Toolmakers buy the steel base of an injection mould from us and fit their own cavity, core and slides. We need an injection mould base assembly for mouldings with undercuts on two sides.

1. Volume: 100 a year. We machine and grind steel. Pockets change from order to order, so no tooling may be made for one pattern. One fitter assembles, with a crane and a press.
2. Inserts: cavity and core are 250 × 180 mm with 25 mm corner radii, 55 and 65 mm deep, on four M10 screws each. The core's screws must be reachable without dismantling the ejection side.
3. Slides: two, each 142 mm wide. One leaves square to a side. The other leaves the adjoining side, turned 28° and dipping 25°, and must draw back at least 15 mm.
4. Machine: 1,600 kN clamp force, 200 mm opening. The tie bars leave 680 mm across and 560 mm up, centred on the nozzle. Closed height is at most 440 mm. Clamp toes are 18 mm thick and 20 mm long and grip ledges of 25 to 35 mm.
5. Feed: the nozzle axis lies 35 mm from the core's centre, away from the straight slide, and 47 mm towards the oblique slide's side. The feed bush is 50 mm.
6. Ejection: knockout rods of 30 to 35 mm with M16 ends, one on the nozzle axis and four in a cross 100 mm from it, give 50 kN in all. Stripping takes 30 kN. Travel is at least 35 mm.
7. Ejectors must be home before the slides close. If the machine's pull-back fails, closing must still send them home.
8. The halves must register within 0.05 mm and must not close reversed. Worn guiding surfaces must be replaceable.
9. Cavity pressure is 30 MPa. The steel under the core may bend 0.05 mm at most.
10. Cooling water at 6 bar reaches both inserts through G1/4 connections on one side.
11. Mass is at most 480 kg. A crane must lift the base closed, and each half alone.

# The design

**What the machine does to the base**

Pressure of 30 MPa on a 250 × 180 mm insert pushes the halves apart with 1,350 kN, against a clamp force of 1,600 kN. That clamp force must reach the moving platen around a hollow space, because the ejectors need room behind the core. The feed point lies 59 mm from the core's centre, so both clamping and ejection are off-centre. These two facts shape the ejection side.

**Placing the core and two slides**

The straight slide needs length. Its wear plate seat ends 129 mm from the core pocket, and a pocket centred in a 450 mm block would leave only 100 mm. I move the pocket 40 mm away, which leaves 140 mm. The nozzle then sits 75 mm off the block's middle, and the long side reaches 300 mm from the axis. With 16 mm for a strap and its screw heads, that takes 2 × 316 = 632 mm of the 680 mm between the bars.

The oblique slide needs steel beyond a 380 mm wide block. Widening the whole stack by 40 mm would open the span under the core from 244 to 284 mm, and a strip of that span bends 1.6 times as much. Only the two holders therefore get a 40 mm projection. On the moving holder it is cut square to the slide at the mouth.

The toolmaker's 20 mm angle pin, set at 15°, drives the oblique slide. With 60 mm engaged it draws 60 × sin 15° / cos 25° = 17 mm.

**Two holders and a hollow box**

The fixed holder is 110 mm thick and carries its own clamp slots. A separate 30 mm clamping plate would add about 44 kg and leave only 4 kg of the mass allowance. The moving holder is 150 mm thick, which leaves 85 mm under the core. Both are P20, a pre-hardened steel that needs no heat treatment after pocketing.

Two C45 spacers, 105 mm high, and a 30 mm bottom plate form the box. The height is used up by 4 mm for dirt, two 25 mm ejector plates, 40 mm of travel and 11 mm limit blocks. Grooves in the spacers let the clamps grip the bottom plate.

If the clamp force acts on the nozzle axis and the supports carry nothing, the nearer spacer takes 1,600 × (0.5 + 57/290) = 1,115 kN. Its foot, less groove, holes and chamfers, is about 18,500 mm², so the mean stress is 60 MPa. The 75 mm offset along its length doubles that at one end, to about 120 MPa. With 13 MPa from the screws it stays well below the 305 MPa or so at which C45 this thick yields.

**Keeping the core's floor flat**

An 85 mm strip spanning 244 mm, with 5,400 N per mm of width spread over it, bends 5WL³/384EI = 0.095 mm. That is nearly twice the limit. A thicker floor costs height and mass, so two 70 mm support pillars stand clear of the knockout rods. They are 0.04 mm higher than the spacers and take load before the floor sags.

**Bringing the halves together**

Four 35 mm pillars in the moving holder enter bushes in the fixed holder. Pillars that never left their bushes would have to stand more than 200 mm proud, but the platen is 110 mm away. They stand 107 mm proud instead, with tapered tips, and leave the bushes on every opening. They still enter well before the oblique angle pin, which meets its slide at about 51 mm of opening.

Closed, about 97 mm of full diameter is engaged, or 2.8 diameters. The running play is 0.04 mm less the 0.018 mm by which a bush closes when pressed in, so 0.022 mm at the tightest press fit. One pillar is offset 2 mm to prevent reversal.

Bores cut straight into P20 would save the bushes but could not be renewed. Pillars and bushes are 100Cr6 at 60 HRC, pressed in H7/m6 so that they can be driven out.

**Pushing off-centre without jamming**

The return pins could guide the ejector plates, but an 8 mm pin head cannot resist the tilt of an off-centre push. The plates get four 25 mm pillars of their own, centred on the core, with bronze bushes 80 mm long.

With only the centre rod pushing, greased at a friction of 0.12, the force needed is 30 / (1 − 2 × 0.12 × 59/80) = 36 kN. At a friction of 0.24 it is 46 kN, too near the available 50 kN. The base therefore takes four rods, and the outer three enclose the core's centre. The fifth rod of the cross would meet a spacer. Each rod ties into a blind M16 thread and also pulls the plates back.

Six stop buttons set the rest position. Four 20 mm return pins end flush with the parting face, so a closing mould pushes the plates home.

**Water and screws for the inserts**

Each holder has two G1/4 ports in its left face. They lead behind the pocket and rise to O-ring seats in its floor. A 2.5 mm ring in a 2 mm seat is squeezed by 20% when the insert is screwed down.

The core's screws go in from behind through 18 mm holes in the bottom and ejector plates, which pass their 16 mm heads. The cavity's screws enter from the parting side.

**Making it without special tooling**

- Holders are milled from forged blocks, with the oblique pocket cut on a tilted set-up. This asks for rounded pocket corners and guide bores taken from one datum.
- Spacers, bottom plate and ejector plates are C45, milled, drilled and ground. The spacers are ground as a pair for equal height.
- Pillars, guide bushes and return pins are turned, hardened and ground, so they have reliefs at the shoulders. The pillars and pins also keep centre holes.
- Ejector bushes, supports, limit blocks, stop buttons and dowels are turned.
- Straps are sawn from 25 × 8 mm C45 flat bar, drilled and rounded at the corners.
- Cap screws to ISO 4762 and one M20 eyebolt rated at 630 kg are bought.

Six M16 × 150 screws hold the ejection side together. At 250 Nm each pulls 250 / (0.2 × 0.016) = 78 kN, 470 kN in all, against 50 kN when the limit blocks strike.

**Putting it together**

1. Match each guide pillar and guide bush to a bore that grips it, and press them into their holders.
2. Press the stop buttons and ejector pillars into the bottom plate, and screw on the supports.
3. Load the return pins and ejector bushes into the retainer plate, then screw on the ejector plate and limit blocks.
4. Slide this pack onto its pillars.
5. Add dowels, spacers and moving holder, and tighten the six long screws.
6. Lower on the fixed holder, bolt the straps across both ends and fit the eyebolt.

The two straps cross the parting line at opposite corners, each on two M8 screws. Once the machine holds both halves, each strap is turned aside and its free end screwed to a spacer, as the model shows, so that the mould can open. They go back across before the closed base leaves the machine.

**Check against the brief**

The model that follows still lacks the early-return units asked for below; they hold up its release.

1. Volume and tooling: met. Every made piece comes from general machining, hardening and grinding. One fitter manages with crane and press, as the heavy plates have lifting threads.
2. Inserts: met. The pockets are 250 × 180 mm with 25 mm corners, 55 and 65 mm deep. The core's screws are reached through the closed box.
3. Slides: met. Both pockets are 142 mm wide. The oblique one, turned 28° and dipping 25°, lets its slide draw 17 mm against 15 mm.
4. Machine: sizes met, clamping open. The base needs 632 × 494 mm between the bars, straps and eyebolt included but early-return units not, and is 395 mm high. The ledges are 26 and 30 mm, and the slots are at least 20 mm high and 22 mm deep. The pillars are free of their bushes well before 200 mm. Pressure over the whole insert leaves 250 kN of clamp force, which would have to act 1,350 × 59/250 = 319 mm from the nozzle axis, beyond the parting face, so a corner could gape. The buyer must give the moulding's true area and centre before release; if it still gapes, the feed point or machine must change.
5. Feed: met, with a 50 mm bore on the given axis. The price is uneven load on the spacers.
6. Ejection: met at 40 mm of travel, provided all four rods are fitted. Sharing equally, they need 30 / (1 − 2 × 0.24 × 41/80) = 40 kN of the 50 kN, even poorly greased.
7. Return: met with the rods tied in. If they fail, it is missed: the return pins still send the plates home, but they touch only at 40 mm of opening, after the oblique slide has started in. Ejectors under a slide could then be struck. Bought early-return units must bring the plates home before either slide starts in; their place between the tie bars, clear of the straps and the straight slide, is still to be worked out.
8. Registration: to be tested, because the bore patterns must be proved at first fitting. A play of 0.06 mm would pass the limit wherever a bush closes by less than 0.06 − 0.05 = 0.01 mm, and a loose H7/m6 seat adds up to 0.016 mm of its own. The pillars' running shanks are therefore ground 0.02 mm thicker, for 0.06 − 0.02 = 0.04 mm, and every pillar and bush is matched to a bore that grips it. The tightest bush then leaves 0.04 − 0.018 = 0.022 mm, so truer bore patterns are the price. Reversal is blocked and the guides are replaceable.
9. Floor: to be tested. My estimate is 0.044 mm against 0.05 mm, but its sum isn't shown. Before release it must be worked out with shear and the supports' shortening; if the limit is passed, thicker supports must follow.
10. Water: ports met; sealing to be tested with inserts fitted.
11. Mass: met at 432 kg as modelled, straps included; the early-return units must stay within the 48 kg left. Solid plates come to about 505 kg, the insert pockets remove 42 kg, and the other cuts outweigh the fitted pieces by about 30 kg. Each half lifts by its own M20 threads, and the eyebolt's 630 kg covers the whole base. The closed lift is met with the straps across both ends. Without them the fixed holder can slide off its pillars and fall, so the straps are delivered bolted across, and must be so at every closed lift until the machine holds both halves. Even hung straight down, the fixed half's 128 kg pulls each strap with only 128 × 9.81 / 2 = 630 N, or 17 MPa across an M8 screw.

Two chores remain: greasing every shift, and oiling bare faces against rust.

design.py (build123d, millimetres) builds the pieces and their assembly, and ends with product, the parts list, where each made piece names the folder of its shop programs. Its other words: bodies: what moves as one, the first standing still; joins: how the copies of a body hold; joints: a tree, each at 0 in the pose drawn; after: joints that move first; holds_by: the pair that keeps a setting, or hand, or load; stops: copies that meet at the end of a range; order: each copy with the way it comes from, and how far; show: about six seconds of the product at work; comes_out: pulls right out; yearly: how many are made in a year; spec: the ratings, loads, sizes and flows of such a product.

FILE: design.py
"""Two-plate mould base, pocketed for inserts, a straight slide and an oblique slide.

The toolmaker adds the inserts with their O-rings, the slides, angle pins, feed bush, ejector pins and water fittings.
The closed base is lifted only with straps across both ends; without them, each half is lifted by its own threads.
"""
from math import cos, radians, sin, tan

from build123d import *


# Plate stack
LENGTH, WIDTH, CORNER, EDGE = 450, 380, 25, 1.5
BOTTOM_T, SPACER_H, MOVING_T, FIXED_T = 30, 105, 150, 110
PROJECTION, PROJECTION_END, RELIEF_R, SMALL_CORNER = 40, 143, 25, 5
SPACER_W, PACK_W, PACK_T, PACK_EDGE = 68, 240, 25, 1
DIRT_GAP, EJECT_STROKE, OPEN_STROKE = 4, 40, 200
END, SIDE = LENGTH / 2, WIDTH / 2
FRONT = -SIDE - PROJECTION
MOVING_Z = BOTTOM_T + SPACER_H
PARTING_Z = MOVING_Z + MOVING_T
EJECTOR_Z = BOTTOM_T + DIRT_GAP
RETAINER_Z = EJECTOR_Z + PACK_T

# Fits, all taken on the shaft, and threads
PRESS = {16: 0.034, 25: 0.041,  # H7/r6: the fit alone keeps stop buttons and ejector pillars in the bottom plate
         35: 0.021, 48: 0.025}  # H7/m6, so that worn pieces can be changed; a plate or platen backs each head
RUN = {20: 0.04, 25: 0.04, 35: 0.04}  # play; a guide bush closes by 0.018 when it is pressed in
SLIP, FLOAT, END_PLAY = 0.02, 0.1, 0.4
LEAD_IN, SEAT_TAPER, SEAT_TAPER_L = 0.5, 0.3, 4  # at the mouth of a fitting bore, and on a pillar's seat
G_QUARTER = 13.16  # ISO 228 G1/4
PITCH = {6: 1, 8: 1.25, 10: 1.5, 12: 1.75, 16: 2, 20: 2.5, G_QUARTER: 1.337}
CAP = {6: (10, 5), 8: (13, 6), 10: (16, 8), 12: (18, 10), 16: (24, 14)}  # ISO 4762: head, key
CAP_HOLE = {6: (6.6, 11, 7), 10: (11, 18, 11), 12: (13.5, 20, 13), 16: (17.5, 26, 17)}  # hole, counterbore, its depth
BREAK, GROOVE_R = 1, 1
CENTRE_D, CENTRE_ANGLE = 4, 60


def four(x, y):
    return [(x, y), (-x, y), (-x, -y), (x, -y)]


# Guiding
GUIDE_X, GUIDE_Y = 188, 143
GUIDE_OFFSET = 2  # one pillar stands off the pattern, so the halves close one way only
GUIDES = [(GUIDE_X - GUIDE_OFFSET, GUIDE_Y), *four(GUIDE_X, GUIDE_Y)[1:]]
PILLAR_D, PILLAR_L, PILLAR_HEAD, HEAD_H, PILLAR_TIP, TIP_L = 35, 257, 40, 8, 30, 8
GREASE_GROOVES, PILLAR_RELIEF = (170, 195, 220), 65
BUSH_D, BUSH_L, BUSH_COLLAR, BUSH_RECESS, SUNK = 48, 109, 54, 56, 0.1
PRY_X, PRY_Y, PRY_DEPTH = 155, 115, 5

# Clamping, lifting and feed; heights count from each plate's underside
SLOT_Z, SLOT_H, SLOT_DEPTH, GROOVE_H = 59, 25, 22, 20
REAR_SLOT_L = 300  # ends short of the guide bushes
LIFT_TAP, FIXED_LIFTS, FIXED_LIFT_Z = (20, 34), (-181, 118), 36
REAR_LIFTS = (-100, 100)  # with the front ones they sling a holder level
BOTTOM_LIFTS, BOTTOM_TAP = four(180, 145), 12  # under the spacers
EYE_X, EYE_Z, EYE_TURN = -36, 78, -22
EYE_OUT, EYE_IN, EYE_COLLAR, EYE_COLLAR_H, EYE_H, EYE_SHANK = 72, 40, 35, 11, 71, 30  # JIS B 1168 M20
SPACER_TAP, SPACER_LIFTS, SPACER_LIFT_Z = (16, 33), (-170, 151), 42
STRAP_TAP, STRAP_Y, FIXED_STRAP_Z, MOVING_STRAP_Z = (8, 14), 107, 54, 70
STRAP_W, STRAP_T, STRAP_HOLE, STRAP_SCREW = 25, 8, 9, (8, 20)
STRAP_PITCH = MOVING_T - MOVING_STRAP_Z + FIXED_STRAP_Z  # across the parting line, from thread to thread
STRAP_HOLES = [(0, -STRAP_PITCH / 2), (0, STRAP_PITCH / 2)]
STRAP_LEAN = 21  # drawn parked: turned down onto a spacer, beside the ejector pack, so that the mould can open
STRAP_REST_Y = -STRAP_Y - STRAP_PITCH * sin(radians(STRAP_LEAN))
STRAP_REST_Z = SPACER_H + MOVING_STRAP_Z - STRAP_PITCH * cos(radians(STRAP_LEAN))
STRAPS = [Rot(Z=turn) * Pos(END, -STRAP_Y, MOVING_Z + MOVING_STRAP_Z) * Rot(Y=90) * Rot(Z=90 - STRAP_LEAN) * Pos(0, -STRAP_PITCH / 2)
          for turn in (0, 180)]  # one at each end, on opposite corners; the other strap threads are spare
BRACKET_TAP, FIXED_BRACKET, MOVING_BRACKET = (12, 20), (56, 39), (46, 89)
FEED, FEED_D = (-75, -57), 50

# Insert pockets
INSERT_X, INSERT_Y, INSERT_L, INSERT_W, INSERT_R, CAVITY_DEPTH, CORE_DEPTH = -40, -10, 250, 180, 25, 55, 65
CORE_FLOOR = MOVING_T - CORE_DEPTH
INSERT_SCREWS = [(INSERT_X + x, INSERT_Y + y) for x, y in four(INSERT_L / 2 - INSERT_R, INSERT_W / 2 - INSERT_R)]
POCKET_TAP = (10, 16)
ACCESS_D = 18  # the core's screws and their key pass through the bottom plate and the ejector pack
WALL = END - INSERT_X - INSERT_L / 2  # from the right face to the pocket

# Water: in each holder a feed and a return run from the left face behind the pocket, and rise to O-rings in its floor
PORT_TAP, WATER_L, RISER_D, RISER_L = (G_QUARTER, 14), 93, 10, 16
RISERS = [(INSERT_SCREWS[1][0], INSERT_Y + y) for y in (-30, 30)]  # between two insert screws, which squeeze the rings
O_RING_SEAT = (17, 2)  # for an O-ring 12 x 2.5
FIXED_WATER_Z, MOVING_WATER_Z = CAVITY_DEPTH + RISER_L, CORE_FLOOR - RISER_L

# Slide pockets
SLIDE_W, SEAT_R, POCKET_R = 142, 6, 16
WEAR_W, WEAR_L, WEAR_DEPTH, WEAR_HOLES, WEAR_TAP = 70, 84, 4, four(24, 32), (6, 10)
STRAIGHT_Z, STRAIGHT_WEAR_X, RAIL_W, RAIL_DEPTH = 108, 172, 23, 5
RAIL_HOLES, RAIL_TAP = [(x, y) for x in (115, 185) for y in (-60, 60)], (8, 14)
MOUTH, SKEW, DIP, RAMP_L, RAMP_WEAR = (67, -198, 45), 28, 25, 210, 48
KEY_AT, KEY_L, KEY_W, KEY_DEPTH = 33, 138, 16, 2
RAMP_HOLES = [(x, y, z) for x in (-56, 56) for y, z in ((KEY_AT, -KEY_DEPTH), (86, 0))]
RAMP_PINS, RAMP_PIN_D, RAMP_PIN_DEPTH = [(-43, 46), (43, 46)], 6, 10
CATCHES, CATCH_TAP = [(0, 102), (-24, 102)], (10, 24)  # the oblique slide's ball catch and stop screw
LOCK_W, STRAIGHT_LOCK_DEPTH, OBLIQUE_LOCK_DEPTH = 75, 25, 4
HEEL_W, HEEL_L, HEEL_DEPTH, HEEL_HOLES = 60, 40, 35, [(-18, 0), (18, 0)]  # locking block seats
KEEPER_X, KEEPER_L, KEEPER_W, KEEPER_DEPTH = 98, 40, 72, 15
KEEPER_HOLES = [(KEEPER_X, -26), (KEEPER_X, 26)]
ANGLE_PIN_D, ANGLE_PIN = 20, 18
OBLIQUE_PIN, OBLIQUE_PIN_AT, OBLIQUE_PIN_DEPTH, OBLIQUE_PIN_TAP = 15, 65, 40, (12, 20)
OBLIQUE = Pos(*MOUTH[:2]) * Rot(Z=SKEW)
RAMP = Pos(Z=MOUTH[2]) * OBLIQUE * Rot(X=DIP)
STRAIGHT_SEAT, OBLIQUE_SEAT = Pos(STRAIGHT_WEAR_X, 0, STRAIGHT_Z) * Rot(Z=90), RAMP * Pos(0, RAMP_WEAR)
HEELS = [Pos(175, 0, STRAIGHT_LOCK_DEPTH) * Rot(Z=90), OBLIQUE * Pos(0, 20, OBLIQUE_LOCK_DEPTH)]
OBLIQUE_PIN_SEAT = OBLIQUE * Pos(0, OBLIQUE_PIN_AT) * Rot(X=180 - OBLIQUE_PIN)

# Ejector box
RETURNS, RETURN_D, PIN_HEAD = four(199, 86), 20, 25
RETURN_L = PARTING_Z - RETAINER_Z  # flush with the parting face: the closed mould keeps the pack on its buttons
RETURN_CLEAR, RETURN_LAND = 21, 50
PACK_SCREWS, PACK_SCREW = four(212, 106), (10, 30)  # these and the limit screws are set with threadlocker
EJECTOR_GUIDES = [(INSERT_X + x, INSERT_Y + y) for x, y in ((150, 0), (0, 80), (-150, 0), (0, -80))]  # centred on the core
EJECTOR_D, EJECTOR_HEAD, EJECTOR_SPIGOT, EJECTOR_GROOVES = 25, 30, 20, (65, 95, 125)
SLEEVE_D, SLEEVE_L, SLEEVE_FOOT, SLEEVE_COLLAR, SLEEVE_COLLAR_H = 35, 80, 24, 40, 6
SLEEVE_CLEAR, SLEEVE_RECESS = 37, 25  # the long bushes run into the moving holder
EJECTOR_L = MOVING_Z + SLEEVE_RECESS + EJECTOR_SPIGOT
SUPPORTS, SUPPORT_D, SUPPORT_CLEAR = [(-110, -7), (15, 3)], 70, 74  # either side of the core's centre
PRELOAD = 0.04  # the supports stand so much higher than the spacers
SUPPORT_L = SPACER_H + PRELOAD
SUPPORT_SCREW, SUPPORT_TAP = (12, 35), (12, 24)
BUTTONS = [*RETURNS, (0, -86), (0, 86)]
BUTTON_D, BUTTON_H, BUTTON_STEM, BUTTON_STEM_L = 25, DIRT_GAP, 16, 16
LIMITS, LIMIT_D, LIMIT_SCREW = four(100, 86), 30, (6, 16)
LIMIT_H = MOVING_Z - RETAINER_Z - PACK_T - EJECT_STROKE
MAIN_Y, MAIN_SCREW, MAIN_TAP = 145, (16, 150), (16, 36)
MAINS = [(x, y) for y in (-MAIN_Y, MAIN_Y) for x in (-120, 0, 120)]
DOWELS, DOWEL_D, DOWEL_BORE, DOWEL_SEAT, VENT_D = four(60, MAIN_Y), 20, 12, 15, 6.6
DOWEL_L = SPACER_H + 2 * DOWEL_SEAT - END_PLAY
KNOCKOUT_PITCH, KNOCKOUT_D, PULL_BACK, PULL_BACK_RUN_OUT = 100, 40, (16, 16), 2
# The machine's cross of rods about the nozzle axis, less the one behind a spacer. All four are tied in: they enclose the core's centre
KNOCKOUTS = [(FEED[0] + x * KNOCKOUT_PITCH, FEED[1] + y * KNOCKOUT_PITCH) for x, y in ((0, 0), (-1, 0), (1, 0), (0, 1))]
ROOM = 1  # clearance round heads and over the ends of pins

# Plan outlines, anticlockwise; a third number is the radius of an inside corner
RIGHT_AND_BACK = [(END - CORNER, -SIDE), (END, CORNER - SIDE), (END, SIDE - CORNER), (END - CORNER, SIDE),
                  (CORNER - END, SIDE), (-END, SIDE - CORNER)]
BOTTOM_PLAN = [*RIGHT_AND_BACK, (-END, CORNER - SIDE), (CORNER - END, -SIDE)]
SPACER_PLAN = [*BOTTOM_PLAN[:2], (END, SPACER_W - SIDE), (-END, SPACER_W - SIDE), *BOTTOM_PLAN[-2:]]
PACK_PLAN = four(END, PACK_W / 2)
FIXED_PLAN = [*RIGHT_AND_BACK, (-END, FRONT + CORNER), (CORNER - END, FRONT), (PROJECTION_END, FRONT),
              (PROJECTION_END, -SIDE, RELIEF_R)]
NOOK_X, NOOK_Y = MOUTH[0] + SLIDE_W / 2 * cos(radians(SKEW)), MOUTH[1] + SLIDE_W / 2 * sin(radians(SKEW))
MOVING_PLAN = [*RIGHT_AND_BACK, (-END, FRONT + SMALL_CORNER), (SMALL_CORNER - END, FRONT),
               (NOOK_X - (NOOK_Y - FRONT) / tan(radians(SKEW)), FRONT), (NOOK_X, NOOK_Y, POCKET_R),
               (NOOK_X + (NOOK_Y + SIDE) * tan(radians(SKEW)), -SIDE)]

UP = (Align.CENTER, Align.CENTER, Align.MIN)
DOWN = (Align.CENTER, Align.CENTER, Align.MAX)


def above(points, z):
    return Locations(*[Pos(x, y, z) for x, y in points])


def below(points, z=0):
    return Locations(*[Pos(x, y, z) * Rot(X=180) for x, y in points])


def on_ends(xs, y, z):
    return Locations(*[Pos(x, side * y, z) * Rot(Y=90 if x > 0 else -90) for x in xs for side in (-1, 1)])


def on_side(xs, y, z):
    return Locations(*[Pos(x, y, z) * Rot(X=90 if y < 0 else -90) for x in xs])


def near(points):
    return [(x, y) for x, y in points if y < 0]


def core_d(size):
    return round(size - PITCH[size], 1)


def mouth_d(size):
    return 14 if size == G_QUARTER else round(1.2 * size, 1)


def tapped(size, depth=None, run_out=3):
    """A countersunk thread at the current places: through, or blind and drilled run_out pitches deeper."""
    CounterSinkHole(size / 2, mouth_d(size) / 2, depth, 90)
    if depth:
        sunk(core_d(size), depth + run_out * PITCH[size])


def sunk(d, depth):
    Cylinder(d / 2, depth, align=DOWN, mode=Mode.SUBTRACT)


def fitted(d, depth):
    CounterSinkHole(d / 2, d / 2 + LEAD_IN, depth, 90)


def water_ways(z, risers):
    with Locations(*[Pos(-END, y, z) * Rot(Y=-90) for _, y in RISERS]):
        tapped(*PORT_TAP)
        sunk(core_d(G_QUARTER), WATER_L)
    with risers:
        sunk(RISER_D, RISER_L)
        sunk(*O_RING_SEAT)


def cap_hole(size, length):
    hole, recess, depth = CAP_HOLE[size]
    sunk(hole, length)
    sunk(recess, depth)


def ring_groove(d, z):
    with BuildSketch(Plane.XZ) as section, Locations((d / 2 - GROOVE_R, z)):
        SlotOverall(d, 2 * GROOVE_R, align=(Align.MIN, Align.CENTER))
    revolve(section.sketch, mode=Mode.SUBTRACT)


def centre_hole():
    Cone(0, CENTRE_D / 2, CENTRE_D / 2 / tan(radians(CENTRE_ANGLE / 2)), align=DOWN, mode=Mode.SUBTRACT)


def rims(part, *levels):
    return [edge for level in levels for edge in part.edges().group_by(Axis.Z)[level]]


def slide_mouth(part):
    right_face = part.faces().sort_by(Axis.X)[-1]
    return [edge for edge in right_face.edges() if all(abs(end.Y) < SLIDE_W / 2 + ROOM for end in edge.vertices())]


def plate(plan, thickness, edge=EDGE):
    with BuildPart() as part:
        with BuildSketch() as outline:
            Polygon(*[corner[:2] for corner in plan], align=None)
            for x, y, radius in (corner for corner in plan if len(corner) == 3):
                fillet(outline.vertices().sort_by_distance((x, y, 0))[0], radius)
        extrude(amount=thickness)
        chamfer(rims(part, 0, -1), edge)
    return part.part


def make_fixed_holder():
    with BuildPart() as part:
        add(plate(FIXED_PLAN, FIXED_T))
        # Back: guide bush seats, feed bush bore, and the pocket for the angle pin's keeper
        with above(GUIDES, FIXED_T):
            sunk(BUSH_D, FIXED_T)
            sunk(BUSH_RECESS, HEAD_H + SUNK)
        with above([FEED], FIXED_T):
            sunk(FEED_D, FIXED_T)
        with BuildSketch(Pos(KEEPER_X, 0, FIXED_T)):
            RectangleRounded(KEEPER_L, KEEPER_W, SEAT_R)
        extrude(amount=-KEEPER_DEPTH, mode=Mode.SUBTRACT)
        chamfer(part.faces().sort_by(Axis.Z)[-1].inner_wires().edges(), BREAK)
        with above(KEEPER_HOLES, FIXED_T - KEEPER_DEPTH):
            tapped(*WEAR_TAP)
        with Locations(Pos(KEEPER_X, 0, FIXED_T - KEEPER_DEPTH) * Rot(Y=-ANGLE_PIN)):
            Hole(ANGLE_PIN_D / 2)
        # Clamp slots
        with Locations((0, FRONT, SLOT_Z)):
            Box(LENGTH, 2 * SLOT_DEPTH, SLOT_H, align=UP, mode=Mode.SUBTRACT)
        with BuildSketch(Plane.XZ.offset(-SIDE)), Locations((0, SLOT_Z + SLOT_H / 2)):
            SlotOverall(REAR_SLOT_L, SLOT_H)
        extrude(amount=SLOT_DEPTH, mode=Mode.SUBTRACT)
        # Parting side: a channel over each slide
        with BuildSketch(Pos(INSERT_X, INSERT_Y)):
            RectangleRounded(INSERT_L, INSERT_W, INSERT_R)
        extrude(amount=CAVITY_DEPTH, mode=Mode.SUBTRACT)
        with Locations((END, 0)):
            Box(LENGTH, LOCK_W, STRAIGHT_LOCK_DEPTH, align=UP, mode=Mode.SUBTRACT)
        chamfer(slide_mouth(part), BREAK)
        with Locations(OBLIQUE):
            Box(LOCK_W, 2 * RAMP_L, OBLIQUE_LOCK_DEPTH, align=UP, mode=Mode.SUBTRACT)
        with BuildSketch(*HEELS):
            RectangleRounded(HEEL_W, HEEL_L, SEAT_R)
        extrude(amount=HEEL_DEPTH, mode=Mode.SUBTRACT)
        with Locations(*HEELS), below(HEEL_HOLES, HEEL_DEPTH):
            tapped(*POCKET_TAP)
        # The oblique slide's angle pin and the cavity insert's corners are screwed in from the parting side
        with Locations(OBLIQUE_PIN_SEAT):
            sunk(ANGLE_PIN_D, OBLIQUE_PIN_DEPTH)
            with Locations((0, 0, -OBLIQUE_PIN_DEPTH)):
                tapped(*OBLIQUE_PIN_TAP)
        with below(INSERT_SCREWS, CAVITY_DEPTH):
            tapped(*POCKET_TAP)
        # Sides: threads for lifting, for straps and for a guard over the straight slide
        for xs, y in (FIXED_LIFTS, FRONT), (REAR_LIFTS, SIDE):
            with on_side(xs, y, FIXED_LIFT_Z):
                tapped(*LIFT_TAP)
        with on_ends([-END, END], STRAP_Y, FIXED_STRAP_Z):
            tapped(*STRAP_TAP)
        with on_ends([END], *FIXED_BRACKET):
            tapped(*BRACKET_TAP)
        water_ways(FIXED_WATER_Z, below(RISERS, CAVITY_DEPTH))
    return part.part


def make_moving_holder():
    with BuildPart() as part:
        add(plate(MOVING_PLAN, MOVING_T))
        # Pry gaps at the corners
        with BuildSketch(Plane.XY.offset(MOVING_T)):
            with Locations(*four(PRY_X + END / 2, PRY_Y + SIDE / 2)):
                RectangleRounded(END, SIDE, POCKET_R)
        extrude(amount=-PRY_DEPTH, mode=Mode.SUBTRACT)
        floors = part.faces().filter_by(Axis.Z).group_by(Axis.Z)[-2]
        chamfer([e for e in floors.edges() if min(abs(e.center().X) - PRY_X, abs(e.center().Y) - PRY_Y) > POCKET_R], EDGE)
        # Core pocket
        with BuildSketch(Pos(INSERT_X, INSERT_Y, MOVING_T)):
            RectangleRounded(INSERT_L, INSERT_W, INSERT_R)
        extrude(amount=-CORE_DEPTH, mode=Mode.SUBTRACT)
        with below(INSERT_SCREWS):
            cap_hole(POCKET_TAP[0], CORE_FLOOR)
        # Straight slide pocket, with a groove for each rail
        with Locations((END, 0, STRAIGHT_Z)):
            Box(LENGTH, SLIDE_W, MOVING_T, align=UP, mode=Mode.SUBTRACT)
            with GridLocations(0, SLIDE_W - RAIL_W, 1, 2):
                Box(LENGTH, RAIL_W, RAIL_DEPTH, align=DOWN, mode=Mode.SUBTRACT)
        chamfer([edge for edge in slide_mouth(part) if edge.center().Z > STRAIGHT_Z - BREAK], BREAK)
        with above(RAIL_HOLES, STRAIGHT_Z - RAIL_DEPTH):
            tapped(*RAIL_TAP)
        # Oblique slide pocket, with a key seat, two screws and a dowel for each rail
        with BuildSketch(RAMP):
            Rectangle(SLIDE_W, 2 * RAMP_L)
        extrude(amount=MOVING_T, mode=Mode.SUBTRACT)
        with BuildSketch(RAMP * Pos(0, KEY_AT)):
            SlotOverall(KEY_L, KEY_W)
        extrude(amount=-KEY_DEPTH, mode=Mode.SUBTRACT)
        with Locations(RAMP):
            with Locations(*RAMP_HOLES):
                tapped(*POCKET_TAP)
            with Locations(*RAMP_PINS):
                sunk(RAMP_PIN_D, RAMP_PIN_DEPTH)
            with Locations(*CATCHES):
                tapped(*CATCH_TAP)
        # Wear plate seats
        with BuildSketch(STRAIGHT_SEAT, OBLIQUE_SEAT):
            RectangleRounded(WEAR_W, WEAR_L, SEAT_R)
        extrude(amount=-WEAR_DEPTH, mode=Mode.SUBTRACT)
        with Locations(STRAIGHT_SEAT, OBLIQUE_SEAT), above(WEAR_HOLES, -WEAR_DEPTH):
            tapped(*WEAR_TAP)
        # Underside: pillars, return pins, dowels and main screws
        with below(GUIDES):
            sunk(PILLAR_D + ROOM, PILLAR_RELIEF)
            sunk(PILLAR_HEAD + ROOM, HEAD_H + SUNK)
        with below(GUIDES, PILLAR_RELIEF):
            fitted(PILLAR_D, MOVING_T)
        with below(RETURNS):
            sunk(RETURN_CLEAR, MOVING_T - RETURN_LAND)
        with below(RETURNS, MOVING_T - RETURN_LAND):
            fitted(RETURN_D, RETURN_LAND)
        with below(EJECTOR_GUIDES):
            sunk(SLEEVE_CLEAR, SLEEVE_RECESS)
        with below(EJECTOR_GUIDES, SLEEVE_RECESS):
            fitted(EJECTOR_D, EJECTOR_SPIGOT + ROOM)
        with below(DOWELS):
            fitted(DOWEL_D, DOWEL_SEAT)
        with below(MAINS):
            tapped(*MAIN_TAP)
        # Sides: threads for lifting, for straps and for the straight slide's stop plate
        for xs, y in ([EYE_X], FRONT), (REAR_LIFTS, SIDE):
            with on_side(xs, y, EYE_Z):
                tapped(*LIFT_TAP)
        with on_ends([-END, END], STRAP_Y, MOVING_STRAP_Z):
            tapped(*STRAP_TAP)
        with on_ends([END], *MOVING_BRACKET):
            tapped(*BRACKET_TAP)
        water_ways(MOVING_WATER_Z, above(RISERS, CORE_FLOOR))
    return part.part


def make_spacer():
    with BuildPart() as part:
        add(plate(SPACER_PLAN, SPACER_H))
        with Locations((0, -SIDE)):
            Box(LENGTH, 2 * SLOT_DEPTH, GROOVE_H, align=UP, mode=Mode.SUBTRACT)
        with below(near(MAINS)):
            sunk(CAP_HOLE[MAIN_SCREW[0]][0], SPACER_H)
        for ends in below(near(DOWELS)), above(near(DOWELS), SPACER_H):
            with ends:
                fitted(DOWEL_D, SPACER_H)
        with on_side(SPACER_LIFTS, -SIDE, SPACER_LIFT_Z):
            tapped(*SPACER_TAP)
        # A parked strap's free end
        with Locations(Pos(END, STRAP_REST_Y, STRAP_REST_Z) * Rot(Y=90)):
            tapped(*STRAP_TAP)
    return part.part


def make_bottom_plate():
    with BuildPart() as part:
        add(plate(BOTTOM_PLAN, BOTTOM_T))
        with below(MAINS):
            cap_hole(MAIN_SCREW[0], BOTTOM_T)
        with below(SUPPORTS):
            cap_hole(SUPPORT_SCREW[0], BOTTOM_T)
        with below(EJECTOR_GUIDES):
            sunk(EJECTOR_HEAD + ROOM, HEAD_H + SUNK)
        with below(EJECTOR_GUIDES, HEAD_H + SUNK):
            fitted(EJECTOR_D, BOTTOM_T)
        with below(INSERT_SCREWS):
            sunk(ACCESS_D, BOTTOM_T)
        with below(KNOCKOUTS):
            sunk(KNOCKOUT_D, BOTTOM_T)
        with above(DOWELS, BOTTOM_T):
            sunk(VENT_D, BOTTOM_T)
            fitted(DOWEL_D, DOWEL_SEAT)
        with above(BUTTONS, BOTTOM_T):
            fitted(BUTTON_STEM, BOTTOM_T)
        with above(BOTTOM_LIFTS, BOTTOM_T):
            tapped(BOTTOM_TAP)
    return part.part


def pack_plate():
    with BuildPart() as part:
        add(plate(PACK_PLAN, PACK_T, PACK_EDGE))
        with below(EJECTOR_GUIDES):
            sunk(SLEEVE_D, PACK_T)
        with below(SUPPORTS):
            sunk(SUPPORT_CLEAR, PACK_T)
        with below(INSERT_SCREWS):
            sunk(ACCESS_D, PACK_T)
    return part.part


def make_ejector_plate():
    with BuildPart() as part:
        add(pack_plate())
        with below(PACK_SCREWS):
            cap_hole(PACK_SCREW[0], PACK_T)
        # Blind pull-back threads leave the top face whole for the heads of sprue puller and ejector pins
        with below(KNOCKOUTS):
            tapped(*PULL_BACK, PULL_BACK_RUN_OUT)
    return part.part


def make_retainer_plate():
    with BuildPart() as part:
        add(pack_plate())
        with below(EJECTOR_GUIDES):
            sunk(SLEEVE_COLLAR + ROOM, SLEEVE_COLLAR_H + FLOAT)
        with below(RETURNS):
            sunk(RETURN_CLEAR, PACK_T)
            sunk(PIN_HEAD + ROOM, HEAD_H + FLOAT)
        with above(PACK_SCREWS, PACK_T):
            tapped(PACK_SCREW[0])
        with above(LIMITS, PACK_T):
            tapped(LIMIT_SCREW[0])
    return part.part


def headed_pin(d, length, head, seat_end, tip, tip_l, grooves=()):
    """Head, press seat with its lead-in up to seat_end (if any), running shank with grease grooves, and tapered tip."""
    with BuildPart() as part:
        Cylinder(head / 2, HEAD_H, align=UP)
        chamfer(rims(part, 0), BREAK)
        Cylinder((d - RUN[d]) / 2, length - tip_l, align=UP)
        if seat_end:
            Cylinder((d + PRESS[d]) / 2, seat_end, align=UP)
            with BuildSketch(Plane.XZ), Locations(((d + PRESS[d]) / 2, seat_end)):
                Polygon((0, 0), (-SEAT_TAPER, 0), (0, -SEAT_TAPER_L), align=None)
            revolve(mode=Mode.SUBTRACT)
            ring_groove(d, seat_end)
        for z in (HEAD_H + GROOVE_R, *grooves):
            ring_groove(d, z)
        with Locations((0, 0, length)):
            Cone((d - RUN[d]) / 2, tip / 2, tip_l, align=DOWN)
        with Locations(Pos(Z=length), Rot(X=180)):
            centre_hole()
    return part.part


GUIDE_PILLAR = (PILLAR_D, PILLAR_L, PILLAR_HEAD, MOVING_T - PRY_DEPTH, PILLAR_TIP, TIP_L, GREASE_GROOVES)
EJECTOR_PILLAR = (EJECTOR_D, EJECTOR_L, EJECTOR_HEAD, BOTTOM_T, EJECTOR_D - 2 * BREAK, TIP_L / 2, EJECTOR_GROOVES)
RETURN_PIN = (RETURN_D, RETURN_L, PIN_HEAD, None, RETURN_D - 2 * BREAK, BREAK)


def make_guide_pillar():
    return headed_pin(*GUIDE_PILLAR)


def make_ejector_pillar():
    return headed_pin(*EJECTOR_PILLAR)


def make_return_pin():
    return headed_pin(*RETURN_PIN)


def make_guide_bush():
    with BuildPart() as part:
        Cylinder(BUSH_COLLAR / 2, HEAD_H, align=UP)
        Cylinder((BUSH_D + PRESS[BUSH_D]) / 2, BUSH_L, align=UP)
        ring_groove(BUSH_D, HEAD_H + GROOVE_R)
        Hole(PILLAR_D / 2)
        chamfer(rims(part, 0, -1), BREAK)
    return part.part


def make_ejector_bush():
    with BuildPart() as part:
        with Locations((0, 0, -SLEEVE_FOOT)):
            Cylinder((SLEEVE_D - SLIP) / 2, SLEEVE_L, align=UP)
        Cylinder(SLEEVE_COLLAR / 2, SLEEVE_COLLAR_H, align=UP)
        Hole(EJECTOR_D / 2)
        chamfer(rims(part, 0, -1), BREAK)
    return part.part


def make_support_pillar():
    with BuildPart() as part:
        Cylinder(SUPPORT_D / 2, SUPPORT_L, align=UP)
        chamfer(rims(part, 0, -1), BREAK)
        with below([(0, 0)]):
            tapped(*SUPPORT_TAP)
    return part.part


def make_stop_button():
    with BuildPart() as part:
        Cylinder(BUTTON_D / 2, BUTTON_H, align=UP)
        Cylinder((BUTTON_STEM + PRESS[BUTTON_STEM]) / 2, BUTTON_STEM_L, align=DOWN)
        chamfer(rims(part, 0, -1), BREAK)
        ring_groove(BUTTON_STEM, -GROOVE_R)
    return part.part


def make_limit_block():
    with BuildPart() as part:
        Cylinder(LIMIT_D / 2, LIMIT_H, align=UP)
        chamfer(rims(part, 0, -1), BREAK)
        with above([(0, 0)], LIMIT_H):
            cap_hole(LIMIT_SCREW[0], LIMIT_H)
    return part.part


def make_tubular_dowel():
    with BuildPart() as part:
        Cylinder((DOWEL_D - SLIP) / 2, DOWEL_L, align=UP)
        chamfer(rims(part, 0, -1), BREAK)
        Hole(DOWEL_BORE / 2)
    return part.part


def make_strap():
    with BuildPart() as part:
        corners = four(STRAP_W / 2, (STRAP_PITCH + STRAP_W) / 2)
        add(plate([(x, y, SMALL_CORNER) for x, y in corners], STRAP_T, BREAK))
        with above(STRAP_HOLES, STRAP_T):
            sunk(STRAP_HOLE, STRAP_T)
    return part.part


def make_cap_screw(size, length):
    head, key = CAP[size]
    with BuildPart() as part:
        Cylinder(head / 2, size, align=UP)
        Cylinder(size / 2, length, align=DOWN)
        chamfer(rims(part, 0, -1), size / 16)
        with BuildSketch(Plane.XY.offset(size)):
            RegularPolygon(key / 2, 6, major_radius=False)
        extrude(amount=-0.55 * size, mode=Mode.SUBTRACT)
    return part.part


def make_eyebolt():
    with BuildPart() as part:
        with Locations(Pos(Z=EYE_H - EYE_OUT / 2) * Rot(X=90)):
            Torus((EYE_OUT + EYE_IN) / 4, (EYE_OUT - EYE_IN) / 4)
        with BuildSketch(Plane.XZ) as collar:
            Rectangle(EYE_COLLAR / 2, EYE_COLLAR_H, align=Align.MIN)
            fillet(collar.vertices().group_by(Axis.Y)[-1].sort_by(Axis.X)[-1], EYE_COLLAR_H / 3)
        revolve()
        Cylinder(LIFT_TAP[0] / 2, EYE_SHANK, align=DOWN)
    return part.part


if __name__ == "__main__":
    spacer, pillar, bush, dowel = make_spacer(), make_guide_pillar(), make_guide_bush(), make_tubular_dowel()
    ejector_pillar, ejector_bush, return_pin = make_ejector_pillar(), make_ejector_bush(), make_return_pin()
    support, button, limit = make_support_pillar(), make_stop_button(), make_limit_block()
    strap, strap_screw = make_strap(), make_cap_screw(*STRAP_SCREW)

    def screws(screw, points, z, flip=180):
        seated = Rot(X=flip) * Pos(Z=-CAP_HOLE[screw[0]][2]) * make_cap_screw(*screw)
        return [Pos(x, y, z) * seated for x, y in points]

    assembly = Compound(children=[
        Location() * make_bottom_plate(),  # Bottom plate-1
        *[Pos(Z=BOTTOM_T) * Rot(Z=turn) * spacer for turn in (0, 180)],  # Spacer
        Pos(Z=MOVING_Z) * make_moving_holder(),  # Moving holder-1
        Pos(Z=PARTING_Z) * make_fixed_holder(),  # Fixed holder-1
        Pos(Z=EJECTOR_Z) * make_ejector_plate(),  # Ejector plate-1
        Pos(Z=RETAINER_Z) * make_retainer_plate(),  # Retainer plate-1
        *[Pos(x, y, MOVING_Z + SUNK) * pillar for x, y in GUIDES],  # Guide pillar
        *[Pos(x, y, PARTING_Z + FIXED_T - SUNK) * Rot(X=180) * bush for x, y in GUIDES],  # Guide bush
        *[Pos(x, y, RETAINER_Z) * return_pin for x, y in RETURNS],  # Return pin
        *[Pos(x, y, SUNK) * ejector_pillar for x, y in EJECTOR_GUIDES],  # Ejector pillar
        *[Pos(x, y, RETAINER_Z) * ejector_bush for x, y in EJECTOR_GUIDES],  # Ejector bush
        *[Pos(x, y, BOTTOM_T) * support for x, y in SUPPORTS],  # Support pillar
        *[Pos(x, y, BOTTOM_T) * button for x, y in BUTTONS],  # Stop button
        *[Pos(x, y, RETAINER_Z + PACK_T) * limit for x, y in LIMITS],  # Limit block
        *[Pos(x, y, BOTTOM_T - DOWEL_SEAT) * dowel for x, y in DOWELS],  # Tubular dowel
        *screws(MAIN_SCREW, MAINS, 0),  # Main screw
        *screws(SUPPORT_SCREW, SUPPORTS, 0),  # Support screw
        *screws(PACK_SCREW, PACK_SCREWS, EJECTOR_Z),  # Ejector screw
        *screws(LIMIT_SCREW, LIMITS, MOVING_Z - EJECT_STROKE, flip=0),  # Limit screw
        *[place * strap for place in STRAPS],  # Strap
        *[place * Pos(x, y, STRAP_T) * strap_screw for place in STRAPS for x, y in STRAP_HOLES],  # Strap screw
        Pos(EYE_X, FRONT, MOVING_Z + EYE_Z) * Rot(Y=EYE_TURN) * Rot(X=90) * make_eyebolt(),  # Eyebolt-1
    ])


def copies(name, places):
    return [f"{name}-{k + 1}" for k in range(len(places))]


def made(name, material, finish="steel"):
    return {name: {"folder": name.lower().replace(" ", "_"), "material": material, "finish": finish}}


def bought(name, screw):
    return {name: {"bought": "ISO4762 M{}x{}".format(*screw), "finish": "blackened steel"}}


def put(names, way, travel):
    return {"put": names, "from": [0, 0, way], "travel": travel}


P20, C45, BEARING_STEEL, BRONZE = "tool steel P20", "steel C45", "bearing steel 100Cr6", "bronze CuSn12"
CLAMP_N, KNOCKOUT_N, STRIPPING_N, MASS_KG = 1_600_000, 50_000, 30_000, 432
WATER_WAYS = [(holder, [-END, y, base + z], [x, y, base + floor]) for x, y in RISERS for holder, base, z, floor in
              (("Fixed holder-1", PARTING_Z, FIXED_WATER_Z, CAVITY_DEPTH + 1), ("Moving holder-1", MOVING_Z, MOVING_WATER_Z, CORE_FLOOR - 1))]
product = {
    "name": "Injection mould base with two slide pockets",
    "yearly": 100,
    "pieces": {
        **made("Fixed holder", P20), **made("Moving holder", P20), **made("Spacer", C45), **made("Bottom plate", C45),
        **made("Ejector plate", C45), **made("Retainer plate", C45),
        **made("Guide pillar", BEARING_STEEL), **made("Guide bush", BEARING_STEEL), **made("Return pin", BEARING_STEEL),
        **made("Ejector pillar", BEARING_STEEL), **made("Ejector bush", BRONZE, "bronze"),
        **made("Support pillar", C45), **made("Stop button", C45), **made("Limit block", C45), **made("Tubular dowel", C45),
        **made("Strap", C45),
        **bought("Main screw", MAIN_SCREW), **bought("Support screw", SUPPORT_SCREW),
        **bought("Ejector screw", PACK_SCREW), **bought("Limit screw", LIMIT_SCREW),
        **bought("Strap screw", STRAP_SCREW),
        "Eyebolt": {"bought": "lifting eyebolt JIS B 1168 M20, 630 kg", "material": "steel", "finish": "zinc steel", "grams": 390,
                    "threads": [{"male": True, "d": LIFT_TAP[0], "pitch": PITCH[LIFT_TAP[0]], "from": [0, 0, 0], "to": [0, 0, -EYE_SHANK]}]},
    },
    "bodies": {
        "ejector half": ["Bottom plate-1", "Moving holder-1"],
        "feed half": ["Fixed holder-1", *copies("Guide bush", GUIDES)],
        "ejector pack": ["Ejector plate-1", "Retainer plate-1", *copies("Return pin", RETURNS), *copies("Ejector bush", EJECTOR_GUIDES),
                         *copies("Ejector screw", PACK_SCREWS), *copies("Limit block", LIMITS), *copies("Limit screw", LIMITS)],
    },
    "joins": [
        *[[copy, "Moving holder-1", "press"] for copy in copies("Guide pillar", GUIDES)],
        *[[copy, "Fixed holder-1", "press"] for copy in copies("Guide bush", GUIDES)],
        *[[copy, "Bottom plate-1", "press"] for copy in copies("Ejector pillar", EJECTOR_GUIDES) + copies("Stop button", BUTTONS)],
    ],
    "joints": [
        {"name": "open", "type": "slide", "on": "ejector half", "moves": "feed half", "at": [*GUIDES[1], PARTING_Z],
         "axis": [0, 0, 1], "range": [0, OPEN_STROKE],
         "comes_out": True},  # in the machine it is the ejector half that moves, and the platens carry both once the pillars are out
        {"name": "eject", "type": "slide", "on": "ejector half", "moves": "ejector pack", "at": [*EJECTOR_GUIDES[0], RETAINER_Z],
         "axis": [0, 0, 1], "range": [0, EJECT_STROKE], "after": {"open": OPEN_STROKE},
         "holds_by": "load"},  # the machine's hydraulic knockout rods push it, hold it forward and pull it back
    ],
    "stops": [
        {"joint": "open", "at": 0, "between": ["Fixed holder-1", "Moving holder-1"]},
        {"joint": "eject", "at": 0, "between": ["Ejector plate-1", "Stop button-1"]},
        {"joint": "eject", "at": EJECT_STROKE, "between": ["Limit block-1", "Moving holder-1"]},
    ],
    "order": [  # the stack is laid on its side for what goes in from below
        {"put": ["Bottom plate-1"]},
        put(copies("Stop button", BUTTONS), 1, BOTTOM_T),
        put(copies("Ejector pillar", EJECTOR_GUIDES), -1, EJECTOR_L + 10),
        put(copies("Support pillar", SUPPORTS), 1, SPACER_H),
        put(copies("Support screw", SUPPORTS), -1, 60),
        {"group": "pack", "steps": [
            {"put": ["Retainer plate-1"]},
            put(copies("Return pin", RETURNS), -1, RETURN_L + 10),
            put(copies("Ejector bush", EJECTOR_GUIDES), -1, SLEEVE_L),
            put(["Ejector plate-1"], -1, SLEEVE_L),
            put(copies("Ejector screw", PACK_SCREWS), -1, 60),
            put(copies("Limit block", LIMITS), 1, 30),
            put(copies("Limit screw", LIMITS), 1, 40)]},
        put(["@pack"], 1, EJECTOR_L),
        put(copies("Tubular dowel", DOWELS), 1, 30),
        put(["Spacer-1", "Spacer-2"], 1, DOWEL_L),
        {"group": "moving holder", "steps": [{"put": ["Moving holder-1"]}, put(copies("Guide pillar", GUIDES), -1, PILLAR_L + 10)]},
        put(["@moving holder"], 1, MOVING_T + 10),
        put(copies("Main screw", MAINS), -1, 180),
        {"group": "fixed holder", "steps": [{"put": ["Fixed holder-1"]}, put(copies("Guide bush", GUIDES), 1, BUSH_L + 10)]},
        put(["@fixed holder"], 1, FIXED_T + 10),
        {"put": ["Strap-1"], "from": [1, 0, 0], "travel": 40},
        {"put": ["Strap screw-1", "Strap screw-2"], "from": [1, 0, 0], "travel": 40},
        {"put": ["Strap-2"], "from": [-1, 0, 0], "travel": 40},
        {"put": ["Strap screw-3", "Strap screw-4"], "from": [-1, 0, 0], "travel": 40},
        {"put": ["Eyebolt-1"], "from": [0, -1, 0], "travel": EYE_SHANK + 10},
    ],
    "show": [
        {"move": {"open": OPEN_STROKE}, "seconds": 2},
        {"move": {"eject": EJECT_STROKE}, "seconds": 1.2},
        {"move": {"eject": 0}, "seconds": 1},  # the rods pull the pack home before the slides come in
        {"move": {"open": 0}, "seconds": 2},
    ],
    "spec": {
        "size": [LENGTH + 2 * (STRAP_T + STRAP_SCREW[0]), SIDE - FRONT + EYE_H, PARTING_Z + FIXED_T],
        "grams": 1000 * MASS_KG,
        "mates": [
            *[[holder, "G1/4 port", port, [-1, 0, 0]] for holder, port, _ in WATER_WAYS],
            ["Fixed holder-1", "M20"], ["Moving holder-1", "M20"], ["Spacer-1", "M16"], ["Bottom plate-1", "M12"], ["Ejector plate-1", "M16"],
        ],
        "work": [{"drive": "eject", "by": "fluid", "out": "eject", "travel": EJECT_STROKE, "newtons": STRIPPING_N, "rated": KNOCKOUT_N}],
        "loads": [{"on": "Fixed holder-1", "newtons": CLAMP_N, "way": [0, 0, -1]},
                  {"joint": "eject", "newtons": KNOCKOUT_N},
                  {"on": "Eyebolt-1", "newtons": 10 * MASS_KG, "way": [0, -1, 0]}],  # lifted with the halves strapped together
        # Each way runs from its port to an O-ring seat; the insert's own drillings join feed to return
        "flows": [{"of": "water", "bar": 6, "in": [x + 1, y, z], "out": seat, "bore": 8} for _, (x, y, z), seat in WATER_WAYS],
    },
}
